**Mobile moxibustion robot: product brief**

**Who and why**
- For clinic chains that give heat therapy with burning moxa. A therapist now holds the stick over one patient for up to an hour, in the smoke.
- We need a robotic therapy arm on a wheeled cabinet. The clinics run the machines themselves and keep their own technicians.

**Treatment**
- Keep the burner 30 to 50 mm clear of the skin; hover, peck and circle.
- Skin nowhere over 43 °C (IEC 60601-1).
- From one parking place, hold still over any point up to 650 mm from the arm's mount, on skin 650 to 900 mm above the floor.
- Burn for 45 minutes without attention, on trade sticks of 30 by 70 mm.
- Catch and filter the smoke; drop no ash or sparks on the patient.

**Safety**
- At most 250 mm/s over a patient.
- Patient and therapist each have a stop; the burner then rises at least 120 mm within 1 s.
- After mains loss the burner must not stay over the patient.
- No tipping on a 10 degree slope, whatever the arm's position.

**Machine**
- 1,500 a year.
- Payload 5 kg, for other heads later.
- Floor space at most 750 by 900 mm; mass at most 150 kg.
- 230 V, at most 1,000 W.
- Wiped with disinfectant between patients.
- Any drive of the arm can be exchanged on site with hand tools.

**Must fit**
- Tool mount ISO 9409-1-50-4-M6; tablet VESA 75; mains lead IEC 60320 C13.
- Our calibration benches: four M8 on a 132 mm circle, two 8 mm dowels on 138 mm.

**Maker**
- We machine, assemble, wire and test in house. Regular suppliers cover forgings, castings, extrusions, sheet metal, plastics, rubber, springs, coatings, circuit boards and drive components.

---

## What the treatment asks of the arm

The hard case is standing still. Weight, not speed, loads the drives for most of an hour, with a person underneath. The worst load case is the arm stretched level with 5 kg: I estimate 116 N m at the shoulder, and 80 N m with the moxa head.

The deck is 850 mm high and the shoulder 152 mm above it. Links of 425 and 395 mm, plus 102 mm at the wrist, reach 922 mm. With the last axis 750 mm out, over the lowest or highest skin, the wrist is at most 660 of 820 mm from the shoulder, so the elbow stays well bent.

## Choices

| Question | Taken | Rejected | Why it loses |
|---|---|---|---|
| Carrier | jointed arm | frame across the couch | swivelling castors take about 150 mm on each side of a 700 mm couch: 1,000 mm, over the 900 allowed |
| Axes | six | five | five aim a round burner, but can't choose on which side of it the head and hose lie |
| Joints | three large, three small | six large | a large joint has three times the bulk: even two at the wrist add about 6 kg × 9.81 × 0.87 m = 51 N m, which takes the shoulder to 167, over its peak of 150 |
| Smoke hose | outside the arm | through the joints | the hose is 32.5 mm, the large joint's bore 19 |
| Moxa feed | stick sinks onto a grate | arm follows the ember | 60 mm burn in an hour, more than the whole gap |

The upper arm stands 138 mm beside the forearm's plane, so the two can fold past each other.

## Torque at each axis

Every joint has a frameless motor, a 100:1 strain wave gear with a crossed roller bearing, a brake and two encoders. At 3,000 rpm the output turns at 180 deg/s.

| Axis | Holds with 5 kg, N m | Rated / peak | Brake × 100 |
|---|---|---|---|
| J1 | none, it is upright | 70 / 150 | 120 |
| J2 | 116 | 70 / 150 | 120 |
| J3 | about 46 | 70 / 150 | 120 |
| J4 | about 10 | 10 / 28 | 30 |
| J5 | about 6 | 10 / 28 | 30 |
| J6 | about 2, moxa head on its side | 10 / 28 | 30 |

At 70% gear efficiency, 70 N m needs 1.0 of the large motor's 1.2 N m, and 10 N m needs 0.14 of the small one's 0.15, so the gear's maker must confirm that efficiency.

The shoulder can pass through the stretched pose but not dwell there. The controller therefore dwells only within 750 mm of the base's axis with the moxa head, and 500 mm with 5 kg. There the shoulder holds about its rated 70 N m and the brake has a margin of 120 / 70 = 1.7.

The structure is sized for stiffness. In the 89 mm upper tube, bored to 83.6 at its ends, 116 N m makes about 8 MPa, or 24 at a pin's notch, against about 97 in fatigue. Ten M4 screws on a 97 mm circle, at 4 kN each and a friction of 0.15, hold 290 N m, against a peak of 150.

## A joint that comes off whole

Technicians must exchange a drive, and the outside must wipe clean, so the structural screws are hidden, but for four flush ones at the forearm's wrist end. The output flange has keyholes. The joint goes over the heads of the link's screws and twists 8 degrees (10 at the wrist) onto a dowel. A long key, led down one hole from the cap end, tightens each screw as the joint is jogged round. To free this side, only the cap comes off, by four screws, and the leads are untied and unplugged; the gear stays closed, unless the brake's coil has burnt.

## Fire over a patient

The stick stands on a grate in a slotted tube, and a 40 g weight pinned to its top feeds it down. The ember stays beside the igniter, 29 mm inside the cup's mouth. Ash slides off a cone of 0.5 mm gauze and lies out of the ember's light. A steel liner stands between the fire and the plastic cup's wall. How hot the wall gets has to be worked out, as PC softens near 145 °C.

Smoke rises through a baffle and a second gauze into the hose, then passes spark trap, fine filter and carbon filter to a blower in the cabinet. A duct takes the air out through the base plate.

The cup comes out with stick and ash. Three unevenly spaced keys let it in one way only, and a sprung ring holds it. Two switches in series keep the igniter off unless the cup is home and locked. A thermal array and a range array watch the skin: the controller holds the hottest pixel at 42 °C by changing the gap, never under 30 mm.

## Standing firm

The 12 mm base plate, 560 by 690 mm, is wider than the cabinet and puts about 36 kg near the floor. With the castors turned in, the wheels stand 222 mm to each side: 126 kg × 9.81 × 0.222 m = 274 N m against the arm's 116. On 10 degrees that holds while the centre of mass is under 0.72 m.

## Pieces at 1,500 a year

| Pieces | Material | Process and what it asks |
|---|---|---|
| Joint housings, foot, elbow | A356 | cast, then machined; 4,500 housings of each size repay dies; cored rooms behind heavy screw faces |
| Output flanges, rotor shafts | C45 | turned and milled; steel for thin rims and bearing seats |
| Motor bells, front flanges, tool ring | 6061-T6 | turned; the bells' bores step down one way |
| Link tubes | 6061-T6 | sawn, ends bored for their flanges |
| Bracket plate | 6061-T6 | milled from 8 mm plate |
| Dome, cover, cup, knob | flame-retardant PC | moulded; 2 mm walls and draft on the shells |
| Burner, head hoods, lock ring, filter drum | 304 | laser cut, sawn, bent or rolled; welded where fixed, but the hoods glued to the head's plastic cover |
| Ash box | 304 | spun |
| Frame | S235 | laser cut plates and sawn tube, welded |
| Walls, panels and their vent hoods | DC01, 1.5 mm | laser cut, walls and hoods bent, hoods welded to the panels, powder coated |
| Cabinet top | ABS | vacuum formed, 2.5 degrees of draft |

Bought: motors, gears, bearings, brakes, encoders, probes, camera, controller, supplies, blower, filters and castors.

## Lines

A 48 V pair and a bus pair run from board to board through the hollow joints. In the base a third lead lies beside them, for the release of its brake. The bores are 19 and 9 mm, bushed at both ends, and a tie on each joint's board takes the twist off the plugs. The smoke hose and the head's conduit run outside, threaded through one clamp on each link. They cost wrist travel: the controller narrows the last axis's ±175 degrees while they are fitted.

## Assembly and service

Frame, electrics and filters come first, then deck, top and foot. Joints are built, run in and calibrated on the bench, then fitted from the base outward. The forearm's wrist end is held by four screws and not bonded, so the tube opens for a key to the elbow end. The head, its cover and the hose clamps follow. The side panels unscrew for the filters.

## Check against the brief

- Burner gap and 43 °C: controlled at 42; to be tested on skin in all three moves, with the gap kept under 50 mm. The thermal array's error must fit in that 1 °C, or the set point must drop.
- Hold at 650 mm, skin at 650 to 900 mm: the arm's links and drives allow 750 mm; the slack of the outer hoses over that area is to be tested.
- 45 minutes a stick: about an hour expected, but the treatment pauses every five minutes while the arm shakes the ash down over the ash box; to be tested.
- Smoke, ash and sparks: to be tested. Only the draught holds ash finer than the gauze's 0.5 mm; the flow this takes has to be worked out.
- 250 mm/s: planned as the controller's limit. The base's drive could reach 3.14 rad/s × 0.75 m = 2.4 m/s, so the speed's monitoring has to be specified and tested.
- Stops: 150 mm in 0.8 s planned, from handpiece or button; to be tested.
- Mains loss: the battery parks the head and runs the blower, 100 Wh / 85 W = 70 minutes; to be tested.
- 10 degrees: to be tested, arm sideways and loaded, once the centre of mass is worked out and lies under 0.72 m.
- Payload 5 kg: partly met, and missed beyond 500 mm. It is carried at full reach, but held there only briefly, with a brake margin of 120 / 116. The shoulder needs a 2 N m brake, for 200 / 116 = 1.7; its room beside the motor's leads and its shock on the gear have to be worked out. J4 has no reserve for a load centred beyond the flange face when the head is tilted, so the controller keeps such heads from dwelling tilted. With the load straight below the flange, J4 holds 5 kg × 9.81 × 0.102 m = 5 N m, and about 2 for the wrist itself, of its rated 10. Is it enough for the buyer if 5 kg dwells within 500 mm?
- Floor space: met, 648 by 778 mm with castors at their worst angles.
- Mass: met by estimate, 126 kg; to be weighed.
- 1,000 W: the 750 W supply draws about 830 W at 90% efficiency; short peaks to be tested. Its 1,500 W peak would draw 1,670, a miss unless its input is limited and the battery gives the rest.
- Wiping: met on the arm's housings, the hoses' straps and the vents; missed on the corrugated hoses. The outer parts of PC, ABS and acrylic, joint caps and light ring among them, can craze under disinfectant, so their grades must be proved with it. The straps are smooth silicone, as hook-and-loop holds dirt. Bare slots and holes would hold it too, so hoods cover them that open only downward. On the cabinet each hood's mouth is 469 × 10.5 = 4,920 mm² for 3,950 mm² of slots, so it doesn't throttle the air. Hose and conduit need a smooth sleeve, with wider clamps and longer straps round it; how far it stiffens them over the arm's travel has to be worked out.
- Exchange on site: to be tested. Each joint needs the arm beyond it taken off first, and a drive that no longer runs has to be turned by hand, with 24 V on its brake, to bring its screws under the key. With a burnt coil, board and output encoder come off and the motor is drawn out through the cap end, brake and all, which leaves the output free to turn: its foot of 101 mm passes the housing's bore of 102, and at the wrist 66 passes 67.
- Tool mount, tablet, mains lead and bench: met, by four M6 on 50 mm, holes 75 mm apart, a C14 inlet, and four M8 on 132 mm with two 8 mm dowels on 138.
- 1,500 a year: the processes suit it; our own shop's hours for 9,000 joints have to be worked out.

Two weak spots stay open: the limited dwell radius, until the buyer answers, and the outer hoses, until they have their sleeve. Brakes that all need the machine's power to release I can't accept: with none left, the burner would stay over the patient until the cart is rolled away. The base's brake therefore has a release button with its own 24 V battery; that axis is upright, so the head swings aside by hand and nothing drops. How hard a push that takes is to be tested.

The model that follows has neither the shoulder's stronger brake nor the hoses' sleeve yet. Both hold up its release, the brake too, as the later 5 kg heads go on machines already sold.

design.py (build123d, millimetres) builds the pieces and their assembly, and ends with product, the parts list, where each made piece names the folder of its shop programs. Its other words: bodies: what moves as one, the first standing still; joins: how the copies of a body hold; joints: a tree, each at 0 in the pose drawn; stops: copies that meet at the end of a range; couples: gears, screws, belts and cables; springs: their two ends; cables: drawn only; order: each copy with the way it comes from, and how far; show: about six seconds of the product at work; yearly: how many are made in a year; spec: the ratings, loads, sizes and flows of such a product; drives: what moves each axis; tools: tool points with their payload. Part 1 of 4:

FILE: design.py
"""Moxibustion robot: a six-axis arm with a moxa head and smoke hose on a wheeled cabinet."""

import math
from collections import namedtuple
from functools import cache

from build123d import *


# ---------------------------------------------------------------- links and pose
DECK = 850  # floor to the arm's mounting face
SHOULDER_H, UPPER_ARM, FOREARM, ARM_OFFSET, WRIST, FLANGE = 152, 425, 395, 138, 102, 100
SWING, RAISE, DROOP, HEAD_TURN = 57.5, 68.7, 63.3, 29  # the arm's plane from +x, upper arm above and forearm below level, head off that plane
SLIP, BOND, TIGHT = 0.03, 0.06, 0.07  # off a pilot, off a bonded spigot, on a pressed one
BEARING_FIT, BEARING_SLIDE, SQUEEZE = 0.01, 0.02, 0.15  # tight or loose at a bearing's seats; of an O-ring's cord
FLAT_PLAY = 0.12  # off the flats of a rotor shaft; the wave generator's bond fills it
LEAD_IN, EDGE_BREAK = 0.4, 0.3

PITCH = {2: 0.4, 2.5: 0.45, 3: 0.5, 4: 0.7, 5: 0.8, 6: 1, 8: 1.25, 12: 1.75}
TAP_DRILL = {2: 1.6, 2.5: 2.05, 3: 2.5, 4: 3.3, 5: 4.2, 6: 5, 8: 6.8, 12: 10.2}
CLEAR = {2: 2.4, 2.5: 2.9, 3: 3.4, 4: 4.5, 5: 5.5, 6: 6.6, 8: 9}
SINK = 2.24  # ISO 10642: head over thread diameter


def ring(count, circle, start=0):
    """Places evenly spaced on a circle of that diameter."""
    return [polar(circle / 2, start + 360 * k / count) for k in range(count)]


def polar(radius, angle):
    return radius * math.cos(math.radians(angle)), radius * math.sin(math.radians(angle))


def two_sizes(**pairs):
    return [namedtuple("Joint", pairs)(*sizes) for sizes in zip(*pairs.values())]


# ---------------------------------------------------------------- joint modules: (J1 to J3, J4 to J6)
# A joint's z runs from its output face to its cap, and its x along the branch.
LARGE, SMALL = two_sizes(
    name=("Large", "Small"),
    # housing and cap
    od=(115, 77), length=(136, 99), cross=(76, 55), branch=(62, 47), seam=(0.4, 0.4),
    cap_eye=(90, 60), cap_circle=(107, 71), cap_screw=(2.5, 2), cap_h=(2.2, 2),
    skirt=(110, 72), seat=(104, 69), neck=(83.5, 53.5), bore=(102, 67), shoulder=((26, 34), (18, 23)),
    # coupling between a joint and the next link
    pilot=(86, 52), pilot_h=(3, 2.5), lip=(10, 7), rim=(6, 4.5), dowel=(4, 3), gland=((1.7, 2.7), (1.3, 2)),  # gland: the lip seal's groove, deep and wide
    link_circle=(97, 62), link_count=(10, 8), link_screw=(4, 3), link_len=(14, 10),
    eye=(7.4, 5.9), twist=(8, 10), key_way=(4, 3.4),  # the output flange's keyholes: eye and angle; the hole that leads a long key down to them
    # strain wave gear, sizes 25 and 14, and its crossed roller bearing
    hub=(11, 8), hub_od=(60, 36), hub_bore=(26, 14), hub_circle=(42, 23), hub_count=(8, 6), hub_screw=(8, 4), hub_len=(30, 20),
    race=(70, 42), cup=(61, 35), boss_top=(31, 21), teeth=((46, 57), (28, 35)), spline_od=(82.5, 52.5),
    gear_circle=(94, 61), gear_count=(8, 6), gear_screw=(4, 3), gear_len=(20, 16),
    # motor cartridge
    bell_od=(86, 55), register=(82, 52), bell_foot=((101, 5), (66, 3)), bell_room=(77, 48), rear=((93, 102), (60, 67)), plate=(4, 3),
    stator=(80, 50), stack=((70, 87), (44, 56)), winding=(5.5, 3.5), rotor=(49, 30), rotor_seat=(33, 19.5),
    bearing=((30, 42, 7), (17, 26, 5)), front=(62, 38.5), seal=((37, 4), (23, 3)), nose=(47, 30), wave=((4, 0.45), (3, 0.3)),
    shaft_bore=(23, 12), bush_seat=(24, 13), shaft_end=(28, 16), flats=(26.5, 15), collar=((35, 2), (20.5, 1.5)), shaft_top=(118, 79),
    brake=((60, 14), (36, 11)), lead=((34.6, 7, 16), (21.2, 6, 13)), tube=(21, 11),  # lead: radius, width and length of the slot that passes the motor's plug
    output_ring=(31, 19), motor_ring=((37, 45), (24, 32)), poles=(64, 44),  # the encoders' magnets
    # driver board
    board_z=(124, 85), board=((98, 18), (64, 12)), notch=((36, 28), (24, 17)), post_circle=(76, 47), post=(3, 2.5),
    wire=((5, 2), (3, 1.6)), socket_y=((5.5, -7), (6, -4.8)), socket_h=(4, 1.6),  # power pair and bus pair; their height over the board
    sockets=((-27, 30, 30), (-19, 16, 17)),  # x of the mouths: the two that face the tube, then power and bus at the notch
    tie=((-11.8, -6, 8), (-13.3, -5.5, 7.5)),  # x of the tie that takes the twist off the incoming leads, and y of its two holes
    phase=((1.8, 3.5), (1.2, 2.5)), mouths=((32, 36), (22.5, 24.5)),  # the motor's leads, thick and apart; radii of the motor's and the brake's socket
)
BOARD_T, BRAKE_BASE = 1.6, 2
OUTPUT_GAP, MOTOR_GAP = 3, 1.9  # board to the output encoder's hub, and to both magnets: the motor's lies 0.7 under its chip, and both 1 under the sockets' legs, which are clipped to 0.9
WAVE_SET, SHAFT_LIFT = 1, 0.1  # how far the wave washer is pressed, and what is left until it lies flat
TUBE_SKIM, TUBE_SEAT, BUSH_LEN, BUSH_PLAY, BUSH_TIGHT = 0.2, 0.3, 6, 0.2, 0.04  # the cable tube's journal and its seat in the flange, under the raw tube's size; its bush
LEAD_TIE, TIE_HOLE, KEY_NOTCH = (2.5, 0.9), 3, 4
POST_START, MOTOR_LEAD, BRAKE_LEAD = 90, 270, 125  # angles round a joint
LEAD_NOTCH, BRAKE_NOTCH_W = 4.5, 4  # how deep the board's rim is notched for these leads
RING_STEP, RING_HUB = 0.4, 1.6  # the output encoder's shoulder on the cable tube, and its hub's wall
SLOT_RUN_OUT = 0.5  # the motor lead's slot goes so far past the bell's end wall
MARK_D, MARK_DEEP, MARK_LEN = 2, 0.7, 4  # the zero marks at the seams

link_holes = lambda j: ring(j.link_count, j.link_circle, 180 / j.link_count)
dowel_hole = lambda j: [(j.link_circle / 2, 0)]
hub_holes = lambda j: ring(j.hub_count, j.hub_circle, 180 / j.hub_count)
keyhole_angles = lambda j: [-1] + [(k + 0.5) * 360 / j.link_count for k in range(j.link_count)]  # the first is the dowel's, and ends in its reamed stop
key_hole = dowel_hole  # under the board's notch
tie_holes = lambda j: [(j.tie[0], y) for y in j.tie[1:]]
gear_holes = lambda j: ring(j.gear_count, j.gear_circle, 180 / j.gear_count)
post_holes = lambda j: ring(3, j.post_circle, POST_START)
cap_holes = lambda j: ring(4, j.cap_circle, 45)
rim_marks = lambda j: ring(2, j.od + MARK_D - 2 * MARK_DEEP)
fixed_seat = lambda j: (j.bearing[1] - BEARING_FIT) / 2
floating_seat = lambda j: (j.bearing[1] + BEARING_SLIDE) / 2
journal = lambda j: j.bearing[0] + BEARING_FIT
ring_seat = lambda j: (j.shaft_top + 0.5, j.board_z - OUTPUT_GAP)
bush_floor = lambda j: j.shaft_top - BUSH_LEN - 0.5
shim_top = lambda j: j.rear[1] - j.wave[1] - SHAFT_LIFT
link_depth = lambda j: j.link_len - j.rim + 1
CAP_LEN, POST_STUD, POST_SCREW_LEN = 8, 7, 6

# ---------------------------------------------------------------- foot, links, tool ring
FOOT_H = SHOULDER_H - LARGE.cross
FOOT_OD, FOOT_CONE, FOOT_BOLT_SEAT, FOOT_WALL = 149, (17, 62), 14, 6
FOOT_BOLTS, FOOT_DOWELS = ring(4, 132), ring(2, 138, 45)
SCALLOP_R, FOOT_BOSS_R, SCALLOPS = 12, 18, ring(4, 140)
UPPER_TUBE, FORE_TUBE = (89, 3), (77, 2.5)  # outside, wall
UPPER_RIM, UPPER_SPIGOT, FORE_SPIGOT, WRIST_SPIGOT, SPIGOT_WALL = 109, 30, 22, 26, (4, 2)
UPPER_SEAT, FORE_SEAT, WRIST_PLAY = 83.6, 72.6, 0.12  # bored in the tubes' ends; the wrist's screws draw its play to one side
TUBE_PIN, UPPER_PIN_Z, FORE_PIN_Z, WRIST_PIN_Z = 3, 10, 17, 8
WRIST_BORE, WRIST_WELL, WRIST_SCREW_ROWS, WRIST_SCREW_ANGLES = 59, 6.6, (8, 20), (135, 225)  # on the forearm's far side
UPPER_SPAN = UPPER_ARM - 2 * LARGE.branch
ELBOW_REACH, ELBOW_FACE, ELBOW_WALL = 77, ARM_OFFSET - LARGE.cross, 4.5
FORE_SPAN = FOREARM - ELBOW_REACH - SMALL.branch
# the elbow's sections: (y, z) outside the bend, (y, z) inside it, half width
ELBOW = [((ELBOW_FACE, -57.5), (ELBOW_FACE, 57.5), 57.5), ((45, -56.5), (55, 57.8), 56.5), ((22, -52), (49, 59), 54),
         ((-4, -41), (45, 61), 50), ((-25, -19), (42, 64), 46), ((-35, 10), (40, 68), 42.5), ((-38, 45), (38.8, 72.5), 39.5),
         ((-38.5, ELBOW_REACH), (38.5, ELBOW_REACH), 38.5)]
COLLAR_H, COLLAR_BELLY, COLLAR_TIP = 29, (58, 11), 46.5
RING_TOP, RING_SEAM, RING_FLOOR, RING_SPIGOT = FLANGE - SMALL.cross, 32.5, 15, (56, 2)
ISO_RIM, ISO_RECESS, ISO_PIN, ISO_HOLES = (63, 6), (31.5, 5), (25, 0), ring(4, 50, 45)  # ISO 9409-1-50-4-M6
ISO_THREAD = 9.6
LIGHTS, LIGHT_START, LIGHT_W, LIGHT_T, LIGHT_RING = 8, -11, 7, 3, (43, 51)
LIGHT_FLOOR = RING_SEAM - LIGHT_T - 0.4  # the thickest acrylic stays under the adapter, which clamps on aluminium alone
BUTTON_Z, BUTTON_D, BUTTON_SEAT, BUTTON_THREAD, BUTTON_ANGLES = 21, 15, 36, 10, (180, 270)
TOOL_BOARD_D, TOOL_BOARD_Z, TOOL_POSTS, BUTTON_SOCKET_R = 42, 28, ring(2, 30, LIGHT_START + 157.5), 16

# ---------------------------------------------------------------- moxa head: z = 0 is the tool flange, x points to the burner
HEAD_X, HEAD_R = 125, 68
PLATE_T, PLATE_BACK, PLATE_W, PLATE_CORNER = 8, -38, 90, 18
LUG_X, LUG_Y = (72, 113), 72
SHELL, DRAFT = 2, 1
SHELL_ROUND = SHELL / 2  # the inside corners of cover and dome
COVER_BOTTOM, COVER_EYE = -35, 56
COVER_SCREWS = [(x, side * y) for x, y in ((-22, 33), (83, 61)) for side in (1, -1)]
VENTS = [(x + 6.6 * k, z) for x, z in ((15, -14.5), (10, -20.5)) for k in range(8)]
HEAD_HOOD, HEAD_HOOD_AT = (56, 5, 4.5, 10, 0.8), (35.6, -13)  # over the vents of each side: long, proud, its tab above the roof, its drop below, thick
VENT_D, LENS, LENS_AT = 2, (24, 3.5), (93, -29)
DOME_H, DOME_ROUND, DOME_SCREWS, DOME_WELL = 53, 20, ring(4, 114, 45), 6.2
BOSS_SLEEVE, KNOB_SLEEVE, SLEEVE_PLAY = (4.2, 6, 0.5), 3, 0.1  # outside, flange, its thickness: the screws tighten on these, not on the plastic
CONDUIT_X, DOME_SCALLOP = 57, 17
CUP_TOP, CUP_TAPER, CUP_BOTTOM, CUP_FOOT_R, CUP_MOUTH_R = -35.8, (-53, -101), -111, 57, 39
RIBS, RIB_START, RIB_W = 15, -136, 3
INDEX_MARK, INDEX_ANGLE = (5, -45, 0.6), -90  # wide, height, proud: the dot under the knob; it runs up to the rim to leave the mould
FOOT_HOLE_D, FOOT_HOLE_Z, FOOT_HOLE_ANGLES = 1.5, -106.5, range(40, 360, 60)
KEY_ANGLES, KEY_R, KEY_W, KEY_TOP, KEY_FLARE = (70, 180, 300), 61, 2, -26, 0.8  # unevenly spaced, so the cup goes in one way only
LOCK_T, LOCK_R, LOCK_TURN, KNOB_ANGLE, KNOB, STEM = 2, 64.5, 14, -85, (13, 6, 6), (6, 3)  # wide, high, proud
TAB_ANGLES, TAB_W, TAB_R, TONGUE_R, TONGUE_RAMP = (0, 120, 240), 10, 55, 50, (1, 15)  # the ramp's rise and angle
LOCK_POSTS, LOCK_PILLAR, GLIDE_H = ring(3, 122, 90), 20, 2.8  # the glides keep the ring down, 0.2 clear of it
GUIDES, GUIDE_ARC, GUIDE_H = 6, 6, 2.5  # pads on the cover's wall centre the ring and keep it off the floor's fillet; the first stops the knob's stem
# The spring's hooks go round both posts. It shuts the lock with 7 N, and has 11 N when the knob is open
LOCK_SPRING, LOCK_SPRING_FREE, LOCK_SPRING_Z = (0.6, 5.5, 36), 31, -25  # wire, outside, coils
ANCHOR_D, COVER_ANCHOR, RING_ANCHOR = 4, (62.2, -8), (60, 40)  # radius and angle of the spring's posts
SWITCH_D, SWITCH_GAP, CUP_SWITCH, LOCK_SWITCH = 6, 1.2, (46, 120), (51, 85)  # radius and angle: over a tab of the cup and over the lock ring's flag
FLUE_D, BAFFLE_R, BAFFLE_T, BAFFLE_SCREWS = 76, 47, 1.5, ring(3, 85, 30)
CHIMNEY, BURN_TUBE, LINER = (73, 1, 32.5), (35, 1, 97), (80, 1, 70)  # outside, wall, length
BURN_GAP, BURN_SLOT, BURN_SLOT_ROWS, GRATE_T = 70, (4, 10), (27, 41, 55, 69), 1  # the tube is open by this angle toward the igniter
ASH_GATE, ASH_GATE_ANGLES = (78, 14), (-92, 0, 92)  # angle and height of the arches in its foot
GRATE_RIM, GRATE_BAR, GRATE_PITCH, GRATE_BACK = 1.4, 1.2, 7.5, -12.5  # it is cut back so far on the igniter's side
SMOKE_SEAL = (3, 10)  # wall, length: a seated basket squeezes it by a third, and one that the lock can't catch doesn't reach it
SCREEN_R, SCREEN_T, SCREEN_RINGS, SCREEN_SPOKE, CUP_SCREWS = 42.5, 1, (16, 20.5, 37), 4, ring(3, 94, 30)
GAUZE_T, GAUZE_OPEN, GAUZE_PITCH = 0.3, 0.5, 0.635  # 40 mesh, 62% open
ASH_CONE, THIMBLE = (15, 4, 13.5), (25, 47, 31, 0.8)  # radius, skirt and rise of the ash gauze's cone; the spark gauze: across, long, its rim across and thick
MOXA, MOXA_TOP, SPIKE, WEIGHT_H = (30, 70), -12, (4, 10), 7  # 60 mm of the stick burn in about an hour
IGNITER_AT, IGNITER_LEAD, LEAD_HOLE, IGNITER_PLUG = (-28, 0), polar(54, 155), 10, 14  # the hole passes the lead's plug; the top of the igniter's own terminal
GUARD, GUARD_T, GUARD_BACK, GUARD_TOE = (18, 20.7, 82), 1.5, -34.3, (10, 18.3)  # the channel round the igniter: wide, deep, long; x of its back; its toe, wide and deep
BAFFLE_INNER, BAFFLE_OUTER = (9, 24), (8, 56)  # its holes and their circles
# Thermometer and range probe reach down between liner and cup, and aim at the burner's axis, PROBE_AIM under the cup.
# Both are arrays with a field of 60 degrees, which holds the skin on that axis at every gap from 6 to 150
PROBE_R, PROBE_ANGLES, PROBE_D, PROBE_EYE_Z, PROBE_AIM, PROBE_PEG, PROBE_EAR = 49.5, (180, 205), 9, -105, 40, 4, (9, 2)
CAMERA_X, CAMERA, CAMERA_SCREWS, CAMERA_Z = -19, (16, 48, 14), [(-6, 14), (-6, -14)], -27
HEAD_BOARD, HEAD_BOARD_X, HEAD_PILLAR, HEAD_SOCKET_IN = (48, 60), 25, 17, 2  # the board hangs from the bracket plate, and is plugged before the cover goes on
HEAD_SOCKETS = {"supply": 5.2, "igniter": 16.5, "thermometer": -6.7, "range": -16.6, "feed": -12, "flue": -1, "cup": 7.5, "lock": 16.5}  # along its edge; the last four lie underneath
HEAD_BOARD_HOLES, LAMP_AT = [(x, y) for x in (-19, 19) for y in (-25, 25)], (10, 27.5)

# ---------------------------------------------------------------- hoses and their clamps
HOSE_D, CONDUIT_D, STRAP_W, STRAP_T = 32.5, 18.5, 20, 3
CLAMP_W, CLAMP_WALL, CLAMP_EAR, CLAMP_TURN = 17, 4, (4, 13), 6  # ear: thick, proud
LINING, LINING_ROOM = (15, 2), 1.3  # foam tape, squeezed by 35% when the ears meet
CLAMP_HOSE, CLAMP_CONDUIT, HOLDER_WALL = (21, -14), (14, 15), 3  # the lines: beyond the tube's wall, and sideways
UPPER_CLAMP_Z, FORE_CLAMP_Z = 210, 230
HOSE_GLAND, CONDUIT_GLAND = (145, -142), (80, -141)
HOSE_SEAT = 4  # the shoulder in a fitting that its hose stands on

# ---------------------------------------------------------------- cart: the arm stands at x = y = 0
CART_Y = -185  # the cabinet's middle
CABINET, SKIN, CORNER_R, RETURN = (360, 604), 1.5, 15, 45
TOP, TOP_CORNER, TOP_SKIRT, TOP_T, TOP_EDGE, TOP_DRAFT = (408, 662), 50, 27, 3, 5, 2.5
SKIRT_THINS = 0.94  # of the top's thickness, in forming
DECK_W, DECK_Y, DECK_CORNER = 357, (-225, 126), 20
PEDESTAL, PEDESTAL_H, PEDESTAL_EYE, PEDESTAL_STEP, PEDESTAL_WALL = (234, 208), 40, 138, 194, 2.5
PEDESTAL_SCREWS, PEDESTAL_BOSS, PEDESTAL_INSERT = ring(3, 176, 15), 8.4, (5, 6)
RAIL, RAIL_Z, RAIL_SPAN, RAIL_BEND = (12, 40), DECK - 71, (434, 670), 49  # span and bend on its centre line
RAIL_BACK = 13  # its middle lies behind the cabinet's, which leaves 38 for a hand at the rear
PANEL_W, PANEL_TOP, PANEL_BOTTOM, PANEL_EDGE = 532, DECK - 111, 150, 10
SLOT, SLOT_PITCH, SLOT_COUNT, SLOT_TOP = (4, 42), (20, 60), (24, 3), DECK - 194
HOOD, HOOD_ROWS = (472, 12, 11, 46, SKIN), [(0, SLOT_TOP + 2 - SLOT_PITCH[1] * k) for k in range(SLOT_COUNT[1])]  # one over each row of slots, sized like the head's
CASTOR_H, WHEEL_D, CASTOR_TRAIL, CASTOR_SPAN = 100, 75, 28, (500, 630)  # castors turned in, it stands at 10 degrees, or a push of 150 N, with the arm stretched sideways and loaded
BASE, BASE_T, BASE_CORNER = (560, 690), 12, 50
ARM_PLATE, ARM_PLATE_T, CABLE_HOLE = (390, 630), 12, 40
POST, POST_WALL, POST_Y, RIVET_NUT = 30, 3, 258, (7, 10)
BASE_TOP, FRAME_TOP = CASTOR_H + BASE_T, DECK - TOP_T - ARM_PLATE_T
POST_X = CABINET[0] / 2 - SKIN - POST / 2
PANEL_ROWS = (PANEL_BOTTOM + PANEL_EDGE, PANEL_TOP - PANEL_EDGE)
END_W, END_SCREW_X, END_ROWS = 320, 148, (140, 470, 800)
INLET, INLET_AT, INLET_SCREWS = (28, 48), (100, 220), [(-20, 0), (20, 0)]  # IEC 60320 C14 module
SPACER_D = 20
ASH_AT, ASH_BOX, ASH_RIM, ASH_SOCKET = (125, -350), (110, 60, 0.8), 128, 104  # it stands on the closed arm plate, in a hole of the top
RELEASE_AT, ISOLATOR_AT = (-135, -275), (-100, 700)  # the base's brake release, on the top within reach of the arm; the battery's isolator, in the rear panel
CORD_AT, TABLET_LEAD = (-90, DECK - 125), (-70, -330)  # where the handpiece's cord leaves the front, and the tablet's lead the top
STOP_AT, STAND_AT, STAND, STAND_TILT = (110, -460), (-70, -420), (180, 60, 140, 3), 55  # stand: wide, foot, back, thick
STAND_SCREWS, VESA = [(-60, -45), (60, -45)], [(x, y) for x in (-37.5, 37.5) for y in (50, 125)]
DRUM_AT, DRUM, DRUM_LID, DRUM_RODS, BLOWER_H = (0, -40), (200, 1.5, 220), (236, 2), ring(3, 218, 90), 90
DRAUGHT_AT = (-60, 0)  # the pressure sensor in the drum's lid
BLOWER_SCREWS, BLOWER_FEET, BLOWER_EYE = ring(4, 100, 45), [(-90, 0), (90, 0)], 70
OUTLET_AT, OUTLET, DUCT, DUCT_WALL = (110, 55, 45), (50, 70), 34, 2  # the blower's mouth, wide and high; the duct takes its air out through the base plate
FILTERS = {"Carbon filter": 90, "Fine filter": 60, "Spark trap": 30}  # heights, from the bottom up
# boxes on the base plate: (x, y), (along x, along y, high)
UNITS = {"Arm controller": ((0, -200), (245, 45, 180)), "Vision computer": ((-60, -270), (130, 55, 130)),
         "Contactor": ((85, -270), (45, 55, 85)), "Drive supply": ((0, -340), (215, 60, 170)), "Low voltage supply": ((-30, -405), (160, 32, 97)),
         "Fuse block": ((105, -405), (50, 36, 70)), "Release battery": ((-110, 15), (45, 72, 42))}
UNIT_EAR, LUG_T, LUG_LEN = 8, 0.8, 16
EARTH_SCREWS = [(135, -140), (-135, -140), (-60, 50), (20, -440), (60, -440)]  # for both sides, front, rear and the mains
SIDE_STUD, END_STUD = (0, 230), (0, 190)  # each panel's earth stud


# ================================================================ features
def outline(*corners, plane=Plane.XY):
    """A polygon. A corner (x, y, c) is chamfered by c, and (x, y, 0, r) is rounded by r."""
    with BuildSketch(plane) as sketch:
        Polygon(*[c[:2] for c in corners], align=None)
        for c in corners:
            if len(c) > 2:
                vertex = sketch.vertices().sort_by_distance((*c[:2], 0))[0]
                fillet(vertex, c[3]) if len(c) > 3 else chamfer(vertex, c[2])
    return sketch.sketch


def section(*corners):
    """Half the section of a round piece, in radius and height."""
    return outline(*corners, plane=Plane.XZ)


def sleeve(bore, outside, low, high):
    return section((bore / 2, low), (outside / 2, low), (outside / 2, high), (bore / 2, high))


def cut(tool, places, at=Location()):
    """Takes the tool away at each (x, y) of the frame `at`."""
    add([at * Pos(*p) * tool for p in places], mode=Mode.SUBTRACT)


@cache
def drilled(d, depth, point=True):
    """A hole down from z = 0."""
    with BuildPart() as tool:
        revolve(section((0, 0), (d / 2, 0), (d / 2, -depth), (0, -depth - 0.3 * d * point)), Axis.Z)
    return tool.part


def through(d, depth):
    return drilled(d, depth, False)


@cache
def tapped(d, depth):
    """A blind thread down from z = 0, drilled three pitches deeper."""
    r, floor = TAP_DRILL[d] / 2, depth + 3 * PITCH[d]
    with BuildPart() as tool:
        revolve(section((0, 0), (d / 2, 0), (d / 2, -depth), (r, -depth), (r, -floor), (0, -floor - 0.6 * r)), Axis.Z)
    return tool.part


@cache
def sunk(d, depth):
    """A countersunk clearance hole down from z = 0."""
    head, r = SINK * d / 2, CLEAR[d] / 2
    with BuildPart() as tool:
        revolve(section((0, 0), (head, 0), (r, r - head), (r, -depth), (0, -depth)), Axis.Z)
    return tool.part


@cache
def cone(low_d, high_d, low, high):
    with BuildPart() as tool:
        revolve(section((0, low), (low_d / 2, low), (high_d / 2, high), (0, high)), Axis.Z)
    return tool.part


def frame(origin, z, x):
    return Plane(origin=origin, x_dir=x, z_dir=z).location


def lean(height, angle=DRAFT):
    return height * math.tan(math.radians(angle))


X, Y, Z = Vector(1, 0, 0), Vector(0, 1, 0), Vector(0, 0, 1)
WORLD, UNDER = Location(), Rot(180, 0, 0)
up = lambda z: Pos(0, 0, z)
branch_face = lambda j: frame((j.branch, 0, j.cross), X, Z)


@cache
def hood(long, proud, tab, drop, t):
    """A bent sheet over a row of vents, open only below. x runs along the wall, z points out of it, and the roof's underside is at y = 0."""
    with BuildPart() as piece:
        extrude(outline((tab, 0), (tab, t), (t, t, 0, t), (t, proud, 0, 2 * t), (-drop, proud), (-drop, proud - t), (0, proud - t, 0, t), (0, 0, 0, 2 * t),
                        plane=Plane.YZ.offset(-long / 2)), long, X)
        with Locations(*[(side * (long - t) / 2, (t / 2 - drop) / 2, (proud - t) / 2) for side in (1, -1)]):
            Box(t, drop + t / 2, proud - t)
    return piece.part


def couple(j, at):
    """The coupling that takes an output flange or a tube flange: pilot bore, screw ring and dowel."""
    r, c = j.pilot / 2, LEAD_IN
    with BuildPart(mode=Mode.PRIVATE) as bore:
        revolve(section((0, 0), (r + c, 0), (r, -c), (r, -j.lip - 1), (0, -j.lip - 1)), Axis.Z)
    cut(bore.part, [(0, 0)], at)
    cut(tapped(j.link_screw, link_depth(j)), link_holes(j), at)
    cut(drilled(j.dowel, j.rim), dowel_hole(j), at)


# ================================================================ joint modules
def loop(points):
    return Edge.make_spline(points, periodic=True, parameters=list(range(len(points) + 1)))


@cache
def branch_body(j):
    """The branch: round at its face, and blending into the barrel along a saddle."""
    r, count, rows = j.od / 2, 32, 5
    curves = []
    for k in range(count):
        a = 2 * math.pi * k / count
        wrap = math.radians(78) * math.sin(a)
        normal = Vector(math.cos(wrap), math.sin(wrap), 0)
        start = Vector(j.branch, r * math.sin(a), r * math.cos(a))
        end = normal * r + Z * (r + j.length - j.cross - 1) / 2 * math.cos(a)
        crease = (r - start.Y * normal.Y) / normal.X
        corner = Vector(crease + (0.5 * (start.X + end.X) - crease) * math.sin(a) ** 6, start.Y, start.Z)
        slope = corner - end - normal * (corner - end).dot(normal)
        curves.append(Edge.make_bezier(start, start + (corner - start) * 0.6, end + slope * 0.55 + normal * 0.1, end - normal * 0.4))
    blend = Shell.make_loft([Wire([loop([Vector(c.geom_adaptor().Value(k / (rows - 1))) for c in curves])]) for k in range(rows)]).faces()[0]
    mouth, saddle = sorted((e for e in blend.edges() if e.is_closed), key=lambda e: -e.center().X)
    root = loop([Vector(0, 0.7 * (c @ 1).Y, (c @ 1).Z) for c in curves])
    faces = [blend, Face(Wire([mouth])), Face.make_surface_from_curves(saddle, root), Face(Wire([root]))]
    return up(j.cross) * Solid(Shell(faces)).fix()


@cache
def branch_room(j):
    """The cored room behind the branch's lip. It keeps off the shoulder that the gear's screws pass."""
    r, back = j.bore / 2 - 2, -j.lip
    with BuildPart() as room:
        revolve(section((0, back), (r, back, 0, 3), (j.pilot / 2 + 1, -j.branch + 10), (0, -j.branch + 10)), Axis.Z)
        add(cone(j.od, j.od, -j.branch, 0), mode=Mode.INTERSECT)
    return branch_face(j) * room.part - cone(j.bore + 3, j.bore + 3, 0, j.shoulder[1])


def housing_section(j):
    r, (low, high), c = j.od / 2, j.shoulder, LEAD_IN
    return section((j.skirt / 2, j.seam, c), (r, j.seam, 0.3), (r, j.length, 0.3), (j.bore / 2, j.length, 0.3), (j.bore / 2, high), (j.neck / 2, high, c),
                   (j.neck / 2, low, c), (j.seat / 2, low), (j.seat / 2, j.hub, c), (j.skirt / 2, j.hub))


def housing_holes(j):
    low, high = j.shoulder
    cut(through(CLEAR[j.gear_screw], high - low), gear_holes(j), up(high))
    cut(through(j.key_way, high - low), key_hole(j), up(high))
    cut(tapped(j.cap_screw, CAP_LEN - 1), cap_holes(j), up(j.length))
    cut(through(MARK_D, MARK_LEN + j.seam), rim_marks(j), UNDER)
    cut(through(MARK_D, MARK_LEN), rim_marks(j)[:1], branch_face(j))


@cache
def make_housing(j):
    with BuildPart() as housing:
        revolve(housing_section(j), Axis.Z)
        with BuildPart():
            add(branch_body(j))
            add(cone(j.od - 3, j.od - 3, 0, j.length), mode=Mode.SUBTRACT)
        add(branch_room(j) - cone(j.bore - 1, j.bore - 1, 0, j.shoulder[1] + 1), mode=Mode.SUBTRACT)
        couple(j, branch_face(j))
        housing_holes(j)
    return housing.part


def flange_holes(j):
    cut(through(CLEAR[j.link_screw], j.rim), link_holes(j), up(j.rim))
    cut(through(j.dowel, j.rim), dowel_hole(j), up(j.rim))


def seal_groove(j):
    """Root radius and the two flanks of the lip seal's groove."""
    (deep, wide), middle = j.gland, j.rim / 2 + 0.2
    return j.skirt / 2 - deep, middle - wide / 2, middle + wide / 2


@cache
def keyhole(j):
    """A screw's place on +x, and the slot round to the eye that passes its head."""
    with BuildSketch() as sketch:
        SlotArc(CenterArc((0, 0), j.link_circle / 2, -j.twist, j.twist, mode=Mode.PRIVATE), CLEAR[j.link_screw])
        with Locations(polar(j.link_circle / 2, -j.twist)):
            Circle(j.eye / 2)
    return sketch.sketch


@cache
def make_output_flange(j):
    """The finished joint goes over the heads of the link's screws, and is twisted home against the dowel."""
    pilot, rim, spigot, c = (j.pilot - SLIP) / 2, j.skirt / 2 - 0.2, (j.hub_bore - SLIP) / 2, LEAD_IN
    (root, low, high), seat = seal_groove(j), (j.tube - TUBE_SEAT) / 2
    with BuildPart() as flange:
        revolve(section((j.tube / 2 - 1, -j.pilot_h, c), (pilot, -j.pilot_h, c), (pilot, 0), (rim, 0, 0.2), (rim, low), (root, low), (root, high), (rim, high),
                        (rim, j.rim, 0.2), (j.hub_od / 2, j.rim), (j.hub_od / 2, j.hub, c), (spigot, j.hub), (spigot, j.hub + 3, 0.3), (seat, j.hub + 3, 0.3),
                        (seat, 0), (j.tube / 2 - 1, 0)), Axis.Z)
        for angle in keyhole_angles(j):
            extrude(Rot(0, 0, angle) * keyhole(j), j.rim, Z, mode=Mode.SUBTRACT)
        cut(through(j.dowel, j.rim), dowel_hole(j), up(j.rim))
        cut(through(j.hub_screw, j.hub + j.pilot_h), hub_holes(j), up(j.hub))
    return flange.part


@cache
def make_cable_tube(j):
    """Pressed into the output flange, down to its floor. Seat and journal are turned."""
    r, seat, run, (low, top) = j.tube / 2, (j.tube - TUBE_SEAT + TIGHT) / 2, (j.tube - TUBE_SKIM) / 2, ring_seat(j)
    with BuildPart() as tube:
        revolve(section((r - 1, 0), (seat, 0, 0.3), (seat, j.hub + 4), (r, j.hub + 4), (r, bush_floor(j) - 2), (run, bush_floor(j) - 2), (run, low),
                        (r - RING_STEP, low), (r - RING_STEP, top, 0.2), (r - 1, top)), Axis.Z)
    return tube.part


def bell_section(j):
    """Its bores step down from the gear's pilot to the front flange's seat and the stator's, so each part passes the wider ones freely."""
    (foot, foot_h), (wall, top), base, c = j.bell_foot, j.rear, j.shoulder[1], LEAD_IN
    step = j.teeth[1] + j.plate
    return section((j.spline_od / 2, base, c), (foot / 2, base, c), (foot / 2, base + foot_h, c), (j.bell_od / 2, base + foot_h), (j.bell_od / 2, top, c), (floating_seat(j), top, c),
                   (floating_seat(j), wall, c), (j.bell_room / 2, wall), (j.bell_room / 2, j.stack[1]), (j.stator / 2, j.stack[1]),
                   (j.stator / 2, step, 0.2), (j.register / 2, step), (j.register / 2, j.teeth[1] + c), (j.spline_od / 2, j.teeth[1] - c))


@cache
def lead_slot(j):
    radius, wide, long = j.lead
    with BuildSketch() as sketch:
        with Locations(polar(radius, MOTOR_LEAD)):
            SlotOverall(long, wide, rotation=MOTOR_LEAD + 90)
    return sketch.sketch


@cache
def make_motor_bell(j):
    wall, top = j.rear
    with BuildPart() as bell:
        revolve(bell_section(j), Axis.Z)
        cut(through(CLEAR[j.gear_screw], j.bell_foot[1]), gear_holes(j), up(j.shoulder[1] + j.bell_foot[1]))
        cut(through(j.post, top - wall), post_holes(j), up(top))
        extrude(up(top) * lead_slot(j), top - wall + SLOT_RUN_OUT, -Z, mode=Mode.SUBTRACT)
        with BuildSketch(Plane.XY.offset(j.shoulder[1])):
            SlotCenterPoint((j.bell_foot[0] / 2, 0), *key_hole(j), KEY_NOTCH)
        extrude(amount=j.bell_foot[1], mode=Mode.SUBTRACT)
    return bell.part


@cache
def make_front_flange(j):
    base, rim, top, c = j.teeth[1], (j.register + TIGHT) / 2, j.front + j.bearing[2], LEAD_IN
    with BuildPart() as flange:
        revolve(section((j.seal[0] / 2, base, 0.2), (rim, base, c), (rim, base + j.plate, 0.2), (j.nose / 2, base + j.plate), (j.nose / 2, top, c), (fixed_seat(j), top, c),
                        (fixed_seat(j), j.front), (j.seal[0] / 2, j.front)), Axis.Z)
    return flange.part


def shaft_flats(j):
    """Where the wave generator and the brake disc are driven."""
    return (j.teeth[0], j.teeth[1] - 1), (j.rear[1] + 1, j.shaft_top)


@cache
def make_rotor_shaft(j):
    (nose, cam), (tail, top) = shaft_flats(j)
    bore, end, seat, hub, collar = j.shaft_bore / 2, (j.shaft_end - SLIP) / 2, journal(j) / 2, (j.rotor_seat - BOND) / 2, j.collar[0] / 2
    stop = j.front + j.bearing[2]
    with BuildPart() as shaft:
        revolve(section((bore, nose, 0.3), (end, nose, 0.3), (end, cam), (seat, cam, 0.3), (seat, stop), (collar, stop, 0.2), (collar, stop + j.collar[1]), (hub, stop + j.collar[1]),
                        (hub, j.rear[0], 0.3), (seat, j.rear[0]), (seat, tail, 0.3), (end, tail), (end, top, 0.3),
                        (j.bush_seat / 2, top, 0.3), (j.bush_seat / 2, bush_floor(j)), (bore, bush_floor(j))), Axis.Z)
        for low, high in shaft_flats(j):
            with Locations(*[(0, side * (j.flats - FLAT_PLAY + 4) / 2, (low + high) / 2) for side in (1, -1)]):
                Box(j.shaft_end, 4, high - low, mode=Mode.SUBTRACT)
    return shaft.part


@cache
def make_cap_ring(j):
    r, eye = j.od / 2 - 0.3, j.cap_eye / 2
    with BuildPart() as cap:
        revolve(section((eye, 0), (r, 0), (r, j.cap_h, 0.3), (eye, j.cap_h, 0.2)), Axis.Z)
        cut(sunk(j.cap_screw, j.cap_h), cap_holes(j), up(j.cap_h))
    return cap.part


CAP_FLANGE, CAP_GROOVE, CAP_CORD, CAP_WEB = 3, 2, 1.5, 1.3  # the cap ring closes the O-ring's groove; the web under the ring clears the sockets
GATE_FLAT = 0.5  # on the disc's hidden rim: it keeps the gate's vestige off the housing's bore


@cache
def make_cap_disc(j):
    r, eye, t, root = j.bore / 2 - 0.2, j.cap_eye / 2 - 0.05, CAP_FLANGE, j.bore / 2 - (1 - SQUEEZE) * CAP_CORD
    with BuildPart() as disc:
        revolve(section((0, j.cap_h - 1.8), (eye - 2.4, j.cap_h - 1.8, 0, 0.5), (eye - 1.8, -CAP_WEB), (root - CAP_WEB, -CAP_WEB, 0, 0.4), (root - CAP_WEB + 0.1, -t), (r, -t), (r, -CAP_GROOVE), (root, -CAP_GROOVE), (root, 0),
                        (eye, 0), (eye - 0.05, j.cap_h, 0.3), (0, j.cap_h)), Axis.Z)
        split(bisect_by=Plane.YZ.offset(r - GATE_FLAT), keep=Keep.BOTTOM)
    return disc.part


@cache
def driver_outline(j):
    with BuildSketch() as sketch:
        Circle(j.board[0] / 2)
        Circle(j.board[1] / 2, mode=Mode.SUBTRACT)
        with Locations((j.notch[0], 0)):
            RectangleRounded(j.od, j.notch[1], 2, align=(Align.MIN, Align.CENTER), mode=Mode.SUBTRACT)
        for angle, wide in ((MOTOR_LEAD, 3 * j.phase[1] + 1), (BRAKE_LEAD, BRAKE_NOTCH_W)):
            with Locations(Rot(0, 0, angle) * Pos(j.board[0] / 2, 0)):
                RectangleRounded(2 * LEAD_NOTCH, wide, 1.5, mode=Mode.SUBTRACT)
    return sketch.sketch


@cache
def make_driver_board(j):
    with BuildPart() as board:
        extrude(driver_outline(j), BOARD_T)
        cut(through(j.post + 0.2, BOARD_T), post_holes(j), up(BOARD_T))
        cut(through(TIE_HOLE, BOARD_T), tie_holes(j), up(BOARD_T))
    return board.part


# ---------------------------------------------------------------- bought parts of a joint
@cache
def turned(*corners):
    with BuildPart() as piece:
        revolve(section(*corners), Axis.Z)
    return piece.part


@cache
def bush(bore, outside, low, high):
    with BuildPart() as piece:
        revolve(sleeve(bore, outside, low, high), Axis.Z)
    return piece.part


def raceway(j, gap):
    r, middle, vee = j.race / 2 + gap, (j.hub + j.shoulder[0]) / 2, j.race / 28
    return [(r, middle - vee), (r + vee, middle), (r, middle + vee)]


@cache
def make_bearing_hub(j):
    top = j.shoulder[0]
    with BuildPart() as hub:
        revolve(section((j.hub_bore / 2, j.hub, LEAD_IN), (j.race / 2, j.hub, LEAD_IN), *raceway(j, 0), (j.race / 2, top - 1), (j.cup / 2 - 3, top - 1), (j.cup / 2 - 3, top), (j.hub_bore / 2, top)), Axis.Z)
        cut(through(CLEAR[j.hub_screw], top - j.hub), hub_holes(j), up(top))
    return hub.part


@cache
def make_bearing_ring(j):
    low, top, bore, r = j.hub + 0.5, j.shoulder[0], j.race / 2 + 0.05, (j.seat - SLIP) / 2
    waist, step = j.gear_circle / 2 - j.gear_screw, top - 2.25 * j.gear_screw
    with BuildPart() as outer:
        revolve(section((bore, low), (waist, low), (waist, step), (r, step, LEAD_IN), (r, top, LEAD_IN), (bore, top), *raceway(j, 0.05)[::-1]), Axis.Z)
        cut(through(j.gear_screw, top - step), gear_holes(j), up(top))
        cut(through(j.key_way, top - step), key_hole(j), up(top))
    return outer.part


flex_teeth = lambda j: j.cup / 2 * 1.05


@cache
def make_flexspline(j):
    base, (low, top), r = j.shoulder[0], j.teeth, j.cup / 2
    with BuildPart() as cup:
        revolve(section((j.hub_bore / 2, base), (r - 3, base), (r - 3, j.boss_top - 0.6), (r + 0.5, j.boss_top - 0.6), (r + 0.5, low), (flex_teeth(j), low), (flex_teeth(j), top - 0.5),
                        (r, top - 0.5), (r, j.boss_top), (j.hub_bore / 2, j.boss_top)), Axis.Z)
        cut(through(CLEAR[j.hub_screw], j.boss_top - base), hub_holes(j), up(j.boss_top))
    return cup.part


def make_circular_spline(j):
    base, (low, top), r, mesh = j.shoulder[0], j.teeth, (j.spline_od - SLIP) / 2, flex_teeth(j) + 0.1
    return turned((j.race / 2 + 1, base), (r, base), (r, top - 0.5, LEAD_IN), (mesh, top - 0.5), (mesh, low), (j.race / 2 + 1, low))


def double_flat(j):
    with BuildSketch() as sketch:
        Circle(j.shaft_end / 2)
        Rectangle(j.shaft_end, j.flats, mode=Mode.INTERSECT)
    return sketch.sketch


@cache
def make_wave_generator(j):
    low, high = shaft_flats(j)[0]
    with BuildPart() as cam:
        with BuildSketch(Plane.XY.offset(low)):
            Ellipse(j.cup / 2 - 0.1, j.cup / 2 - 0.7)
            add(double_flat(j), mode=Mode.SUBTRACT)
        extrude(amount=high - low)
    return cam.part


def make_stator(j):
    (low, high), bore, r, w = j.stack, j.rotor / 2 + 0.5, (j.stator - BOND) / 2, j.winding
    inner, outer = bore + 1, j.bell_room / 2 - 1
    return turned((bore, low), (inner, low), (inner, low - w, 0, 2), (outer, low - w, 0, 2), (outer, low), (r, low), (r, high), (outer, high), (outer, high + w, 0, 2), (inner, high + w, 0, 2), (inner, high), (bore, high))


@cache
def make_rotor(j):
    low = j.front + j.bearing[2] + j.collar[1]
    with BuildPart() as rotor:
        with BuildSketch(Plane.XY.offset(low)):
            Circle(j.rotor / 2)
            Circle(j.rotor_seat / 2, mode=Mode.SUBTRACT)
            with PolarLocations(j.rotor / 2, 16):
                Rectangle(4, 1, mode=Mode.SUBTRACT)
        extrude(amount=j.stack[1] - low)
    return rotor.part


def make_ball_ring(j, outer):
    bore, outside, width = j.bearing
    split, edge, ball = (bore + 0.32 * (outside - bore)) / 2 + 0.05 * outer, (outside if outer else bore) / 2, width / 4
    return turned((split, 0), (edge, 0, 0.3), (edge, width, 0.3), (split, width), (split, width / 2 + ball), (split + ball, width / 2), (split, width / 2 - ball))


def make_shaft_seal(j):
    (outside, width), r, top = j.seal, j.bearing[0] / 2, j.front - 0.4
    lip, rim = r - 0.3, outside / 2 + 0.1
    return turned((lip, top - width + 0.6), (r + 1.5, top - width), (rim, top - width), (rim, top), (r + 0.8, top), (r + 0.8, top - 1.5), (lip, top - width + 1.2))


def make_bearing_shim(j):  # chosen from a set in steps of 0.05, so that the wave washer has SHAFT_LIFT left
    return bush(j.bearing[1] - 5, j.bearing[1] - 0.2, j.rear[0] + j.bearing[2], shim_top(j))


def make_wave_washer(j):
    """It preloads both shaft bearings with 50 N (25 in the wrist). Under more thrust toward the cap it lies flat on the brake's base, and is the shaft's stop."""
    (waves, thick), low = j.wave, shim_top(j)
    rise, count = j.rear[1] + 0.2 - thick - low, 12 * waves
    rims = [loop([(*polar(d / 2, 360 * k / count), low + rise * math.sin(math.pi * waves * k / count) ** 2) for k in range(count)]) for d in (j.bearing[1] - 5, j.bearing[1] - 0.4)]
    with BuildPart() as washer:
        add(Solid.extrude(Face.make_surface_from_curves(*rims), Z * thick))
    return washer.part


def make_coupling_seal(j):  # only its thin lip rubs in the housing's skirt
    (root, low, high), lip = seal_groove(j), j.skirt / 2 + 0.15
    back = root + 0.45 * j.gland[0]
    return turned((root - 0.05, low + 0.1), (back, low + 0.1), (back, high - 0.9), (lip, low + 0.3), (lip, low + 0.8), (back, high - 0.1), (root - 0.05, high - 0.1))


def make_grease_seal(j):  # a V-ring on the cable tube, whose lip runs on the rotor shaft's end and keeps the gear's grease out of its bore
    r, nose, lip = 0.975 * j.tube / 2, j.teeth[0], (j.shaft_bore + j.flats) / 4 + 0.4
    return turned((r, nose - 3), (lip, nose - 3), (lip, nose - 1.6), (r + 0.8, nose - 1.4), (lip, nose + 0.2), (lip - 0.5, nose + 0.2), (r, nose - 1.2))


def make_tube_bush(j):  # it runs clear of the cable tube's journal, and bears only when the leads push the tube aside
    return bush(j.tube - TUBE_SKIM + BUSH_PLAY + BUSH_TIGHT, j.bush_seat + BUSH_TIGHT, bush_floor(j), bush_floor(j) + BUSH_LEN)


def make_lead_tie(j):
    """It goes through the board, and draws both incoming pairs down on it ahead of their plugs."""
    (x, near, far), (wide, thick), high = j.tie, LEAD_TIE, BOARD_T + j.socket_h + j.wire[0] / 2 + 0.4
    with BuildPart() as tie:
        with BuildSketch(Plane.YZ.offset(x)):
            with Locations(((near + far) / 2, j.board_z + high / 2)):
                RectangleRounded(far - near + thick, high + 2 * thick, thick)
                Rectangle(far - near - thick, high, mode=Mode.SUBTRACT)
        extrude(amount=wide / 2, both=True)
    return tie.part


def make_cable_bush(j):
    r, face = j.tube / 2 - 1, -j.pilot_h
    return turned((r - 0.8, face - 1, 0, 0.7), (r + 2, face - 1), (r + 2, face), (r + 0.15, face), (r + 0.15, 0), (r - 0.8, 0))


def brake_disc(j):
    """Radius, underside and top of the friction disc."""
    top = j.rear[1] + j.brake[1]
    return j.brake[0] / 2 - 4, top - 4.5, top - 2


@cache
def make_brake(j):
    base, (outside, high), bore = j.rear[1], j.brake, j.shaft_end / 2 + 2
    r, low, top = brake_disc(j)
    with BuildPart() as brake:
        with BuildSketch(Plane.XY.offset(base)):
            with PolarLocations(j.post_circle / 2 - 4, 3, POST_START):
                SlotCenterToCenter(8, 2.4 * j.post)
        extrude(amount=BRAKE_BASE)
        revolve(section((bore, base), (outside / 2, base), (outside / 2, base + high, 0.5), (bore, base + high), (bore, top + 0.1), (r + 1, top + 0.1), (r + 1, low - 0.1), (bore, low - 0.1)), Axis.Z)
        cut(through(CLEAR[j.post], BRAKE_BASE), post_holes(j), up(base + BRAKE_BASE))
    return brake.part


@cache
def make_brake_disc(j):
    r, low, top = brake_disc(j)
    with BuildPart() as disc:
        revolve(section((0, low - 3), (j.shaft_end / 2 + 1.5, low - 3), (j.shaft_end / 2 + 1.5, low), (r, low), (r, top), (0, top)), Axis.Z)
        extrude(up(low - 3) * double_flat(j), top - low + 3, mode=Mode.SUBTRACT)
    return disc.part

def make_motor_encoder(j):
    """Poles 2 mm long: their field has died away at the output's sensor, 2.7 or more inside the ring."""
    (inner, outer), top, r = j.motor_ring, j.board_z - MOTOR_GAP, j.shaft_end / 2 + 0.02
    base, hub = j.rear[1] + j.brake[1] + 0.5, brake_disc(j)[2] + 0.5
    return turned((r, hub), (r + 1.5, hub), (r + 1.5, base), (outer / 2, base), (outer / 2, top), (inner / 2, top), (inner / 2, j.shaft_top), (r, j.shaft_top))


def make_output_encoder(j):
    """Bonded onto the cable tube, up to its shoulder. The magnet stands up round the cable bush. A puller grips under its rim."""
    bore, r, (low, top) = (j.tube + BOND) / 2 - RING_STEP, j.output_ring / 2, ring_seat(j)
    hub, face = j.tube / 2 - RING_STEP + RING_HUB, j.board_z - MOTOR_GAP
    return turned((bore, low, 0.1), (r - 1.2, low), (r - 1.2, low + 0.7), (r, low + 0.7), (r, face), (hub, face), (hub, top), (bore, top))


@cache
def o_ring(outside, cord):
    with BuildPart() as seal:
        Torus((outside - cord) / 2, cord / 2)
    return seal.part


# ================================================================ foot and links
def foot_section(stock=0):
    r, (low, high) = LARGE.od / 2, FOOT_CONE
    return section((0, -stock), (FOOT_OD / 2, -stock), (FOOT_OD / 2 - 0.4, low), (r + 0.2, high), (r, FOOT_H + stock), (0, FOOT_H + stock))


@cache
def foot_room(stock=0):
    """The hollow under the foot, less the bosses behind its bolts."""
    roof = FOOT_H - LARGE.lip
    with BuildPart() as room:
        revolve(section((0, -stock), (FOOT_OD / 2 - 11, -stock), (FOOT_OD / 2 - 11.5, FOOT_CONE[0] - 3, 0, 10), (LARGE.od / 2 - FOOT_WALL - 1, FOOT_CONE[1] - 4, 0, 3), (LARGE.pilot / 2 - 2, roof - 4), (0, roof - 4)), Axis.Z)
        cut(cone(2 * FOOT_BOSS_R - 3, 2 * FOOT_BOSS_R + 3, -4, roof), SCALLOPS)
    return room.part


@cache
def make_foot():
    with BuildPart() as foot:
        revolve(foot_section(), Axis.Z)
        add(foot_room(), mode=Mode.SUBTRACT)
        couple(LARGE, up(FOOT_H))
        cut(through(LARGE.pilot, LARGE.lip + 8), [(0, 0)], up(FOOT_H))
        cut(through(2 * SCALLOP_R, FOOT_H - FOOT_BOLT_SEAT), SCALLOPS, up(FOOT_H))
        cut(through(CLEAR[8], FOOT_BOLT_SEAT), FOOT_BOLTS, up(FOOT_BOLT_SEAT))
        cut(drilled(8, 8), [(x, -y) for x, y in FOOT_DOWELS], UNDER)
    return foot.part


@cache
def elbow_body(wall=0):
    """A bend that narrows from the large joint to the forearm; with a wall, the room inside it."""
    wires = []
    for outer, inner, half in ELBOW:
        a, b = Vector(0, *outer), Vector(0, *inner)
        across = (a - b).normalized() * ((a - b).length / 2 - wall)
        wires.append(Wire([loop([(a + b) / 2 - across * math.cos(t) + X * (half - wall) * math.sin(t) for t in (k * math.pi / 12 for k in range(24))])]))
    return Solid.make_loft(wires)


ELBOW_JOINT, ELBOW_TUBE = frame((0, ELBOW_FACE, 0), Y, -Z), frame((0, 0, ELBOW_REACH), Z, -Y)


@cache
def elbow_room():
    with BuildPart() as room:
        add(elbow_body(ELBOW_WALL))
        split(bisect_by=Plane(ELBOW_JOINT).offset(-LARGE.lip), keep=Keep.BOTTOM)
        split(bisect_by=Plane(ELBOW_TUBE).offset(-SMALL.lip), keep=Keep.BOTTOM)
    return room.part


@cache
def make_elbow():
    with BuildPart() as elbow:
        add(elbow_body())
        add(elbow_room(), mode=Mode.SUBTRACT)
        couple(LARGE, ELBOW_JOINT)
        couple(SMALL, ELBOW_TUBE)
    return elbow.part


# the cross pins that clock each tube to its flanges, and the screws of the forearm's wrist end, on the tube's outside
UPPER_PIN, FORE_PIN = frame((UPPER_TUBE[0] / 2, 0, UPPER_PIN_Z), X, Z), frame((-FORE_TUBE[0] / 2, 0, FORE_PIN_Z), -X, Z)
WRIST_PIN, WRIST_END = up(WRIST_PIN_Z - FORE_PIN_Z) * FORE_PIN, up(FORE_SPAN) * UNDER
WRIST_SCREWS = [Rot(0, 0, angle) * frame((FORE_TUBE[0] / 2 - 0.15, 0, z), X, Z) for angle in WRIST_SCREW_ANGLES for z in WRIST_SCREW_ROWS]


@cache
def make_upper_flange():
    j, c = LARGE, LEAD_IN
    pilot, spigot = (j.pilot - SLIP) / 2, UPPER_SEAT / 2 - BOND
    bore = UPPER_TUBE[0] / 2 - UPPER_TUBE[1] - SPIGOT_WALL[0]
    with BuildPart() as flange:
        revolve(section((bore, -j.pilot_h, c), (pilot, -j.pilot_h, c), (pilot, 0), (UPPER_RIM / 2, 0, c), (UPPER_RIM / 2, j.rim, c), (spigot, j.rim), (spigot, UPPER_SPIGOT, 1), (bore, UPPER_SPIGOT, c)), Axis.Z)
        flange_holes(j)
        cut(through(TUBE_PIN, 10), [(0, 0)], UPPER_PIN)
    return flange.part


@cache
def make_fore_flange():
    j, c = SMALL, LEAD_IN
    pilot, spigot = (j.pilot - SLIP) / 2, FORE_SEAT / 2 - BOND
    bore, cup = j.pilot / 2 - 3, FORE_TUBE[0] / 2 - FORE_TUBE[1] - SPIGOT_WALL[1]
    with BuildPart() as flange:
        revolve(section((bore, -j.pilot_h, c), (pilot, -j.pilot_h, c), (pilot, 0), (spigot, 0, c), (spigot, FORE_SPIGOT, 0.8), (cup, FORE_SPIGOT, 0.3), (cup, j.rim), (bore, j.rim, c)), Axis.Z)
        flange_holes(j)
        cut(through(TUBE_PIN, 10), [(0, 0)], FORE_PIN)
    return flange.part


@cache
def make_wrist_flange():
    """The forearm's tube slides onto it and is screwed. With the wrist off, a long key reaches the elbow end's screws down the tube."""
    j, c = SMALL, LEAD_IN
    pilot, spigot, bore = (j.pilot - SLIP) / 2, (FORE_SEAT - WRIST_PLAY) / 2, j.pilot / 2 - 3
    with BuildPart() as flange:
        revolve(section((bore, -j.pilot_h, c), (pilot, -j.pilot_h, c), (pilot, 0), (spigot, 0, c), (spigot, WRIST_SPIGOT, 0.8), (WRIST_BORE / 2, WRIST_SPIGOT, 0.3), (WRIST_BORE / 2, j.rim), (bore, j.rim, c)), Axis.Z)
        cut(through(CLEAR[j.link_screw], j.rim), link_holes(j), up(j.rim))
        cut(drilled(j.dowel, j.rim + 0.6), dowel_hole(j), UNDER)
        cut(through(WRIST_WELL, WRIST_SPIGOT - j.rim), link_holes(j), up(WRIST_SPIGOT))
        cut(through(TUBE_PIN, 11), [(0, 0)], WRIST_PIN)
        for at in WRIST_SCREWS:
            cut(through(3, 11), [(0, 0)], at)
    return flange.part


def tube_section(size, low, high, seat, depths):
    """Both ends are bored to `seat`, as deep as their spigots and 1 more."""
    (outside, wall), (first, last), c = size, depths, 0.3
    r, bore = outside / 2, outside / 2 - wall
    return section((seat / 2, low, c), (r, low, c), (r, high, c), (seat / 2, high, c), (seat / 2, high - last - 1), (bore, high - last - 1.5), (bore, low + first + 1.5), (seat / 2, low + first + 1))


upper_section = lambda: tube_section(UPPER_TUBE, LARGE.rim, UPPER_SPAN - LARGE.rim, UPPER_SEAT, [UPPER_SPIGOT - LARGE.rim] * 2)
fore_section = lambda: tube_section(FORE_TUBE, 0, FORE_SPAN, FORE_SEAT, (FORE_SPIGOT, WRIST_SPIGOT))
NOTCH_W = TUBE_PIN + 0.06


def make_upper_tube():
    with BuildPart() as tube:
        revolve(upper_section(), Axis.Z)
        with BuildSketch(Plane(UPPER_PIN)):
            with Locations((-UPPER_PIN_Z, 0), (UPPER_SPAN - UPPER_PIN_Z, 0)):
                SlotCenterToCenter(2 * UPPER_PIN_Z + 1, NOTCH_W)
        extrude(amount=-10, mode=Mode.SUBTRACT)
    return tube.part


def make_fore_tube():
    with BuildPart() as tube:
        revolve(fore_section(), Axis.Z)
        cut(through(TUBE_PIN, 10), [(0, 0)], FORE_PIN)
        with BuildSketch(Plane(FORE_PIN)):
            with Locations((FORE_SPAN - FORE_PIN_Z, 0)):
                SlotCenterToCenter(2 * WRIST_PIN_Z + 1, NOTCH_W)
        extrude(amount=-10, mode=Mode.SUBTRACT)
        for at in WRIST_SCREWS:
            cut(sunk(3, 5) + cone(SINK * 3, SINK * 3 + 1, 0, 0.5), [(0, 0)], WRIST_END * at)
    return tube.part


def collar_section():
    (belly, z), tube, rim = COLLAR_BELLY, 0.975 * UPPER_TUBE[0] / 2, UPPER_RIM / 2
    return section((rim + 0.1, 0), (LARGE.od / 2, 0), (belly, z, 0, 4), (COLLAR_TIP, COLLAR_H), (tube, COLLAR_H), (tube + 0.05, COLLAR_H - 4), (rim, z))


def make_collar():
    with BuildPart() as collar:
        revolve(collar_section(), Axis.Z)
    return collar.part


# ---------------------------------------------------------------- tool ring
RING_TURN = Rot(0, 0, LIGHT_START)
ADAPTER_MARK = polar(rim_marks(SMALL)[0][0], BUTTON_ANGLES[0] - LIGHT_START)  # the flange's zero mark, over the rear button
button_face = lambda angle: Rot(0, 0, angle) * frame((SMALL.od / 2, 0, BUTTON_Z), X, Z)


def make_tool_adapter():
    j, (spigot, high), c = SMALL, RING_SPIGOT, LEAD_IN
    with BuildPart() as adapter:
        revolve(section((spigot / 2, RING_SEAM, c), (j.od / 2, RING_SEAM, 0.2), (j.od / 2, RING_TOP, 0.3), (j.pilot / 2, RING_TOP, c), (j.pilot / 2, RING_SEAM + high + 0.5), (spigot / 2, RING_SEAM + high + 0.5)), Axis.Z)
        cut(through(CLEAR[j.link_screw], RING_TOP - RING_SEAM), link_holes(j), up(RING_TOP))
        cut(drilled(j.dowel, j.rim), dowel_hole(j), up(RING_TOP))
        cut(through(MARK_D, MARK_LEN), [ADAPTER_MARK], up(RING_TOP))
    return adapter.part


def tool_flange_section():
    j, (rim, rim_h), (recess, deep), (spigot, high), c = SMALL, ISO_RIM, ISO_RECESS, RING_SPIGOT, LEAD_IN
    r = (spigot - SLIP) / 2
    return section((0, deep), (recess / 2, deep), (recess / 2, 0, c), (rim / 2, 0, c), (rim / 2, rim_h), (j.od / 2, rim_h, 0.6), (j.od / 2, RING_SEAM, 0.2), (r, RING_SEAM), (r, RING_SEAM + high, c),
                   (j.pilot / 2, RING_SEAM + high, 0.3), (j.pilot / 2, RING_FLOOR), (0, RING_FLOOR))


def make_tool_flange():
    j = SMALL
    with BuildPart() as flange:
        revolve(tool_flange_section(), Axis.Z)
        cut(tapped(6, ISO_THREAD), ISO_HOLES, UNDER)
        cut(drilled(6, 7), [ISO_PIN], UNDER)
        cut(tapped(j.link_screw, 6), link_holes(j), RING_TURN * up(RING_SEAM))
        cut(tapped(j.post, 5.5), TOOL_POSTS, up(RING_FLOOR))
        with BuildSketch(Plane.XY.offset(LIGHT_FLOOR)):
            with PolarLocations(j.od / 2 - 6, LIGHTS, LIGHT_START):
                Rectangle(16, LIGHT_W + 0.2)
        extrude(amount=RING_SEAM + RING_SPIGOT[1] - LIGHT_FLOOR, mode=Mode.SUBTRACT)
        for angle in BUTTON_ANGLES:
            cut(through(BUTTON_D, j.od / 2 - BUTTON_SEAT), [(0, 0)], button_face(angle))
            cut(through(BUTTON_THREAD, 16), [(0, 0)], button_face(angle))
    return flange.part


def make_light_ring():
    with BuildPart() as lights:
        with BuildSketch():
            with PolarLocations(SMALL.od / 2 - 7, LIGHTS):
                Rectangle(16, LIGHT_W)
            Circle(SMALL.od / 2, mode=Mode.INTERSECT)
            Circle(LIGHT_RING[1] / 2)
            Circle(LIGHT_RING[0] / 2, mode=Mode.SUBTRACT)
        extrude(amount=LIGHT_T)
    return lights.part
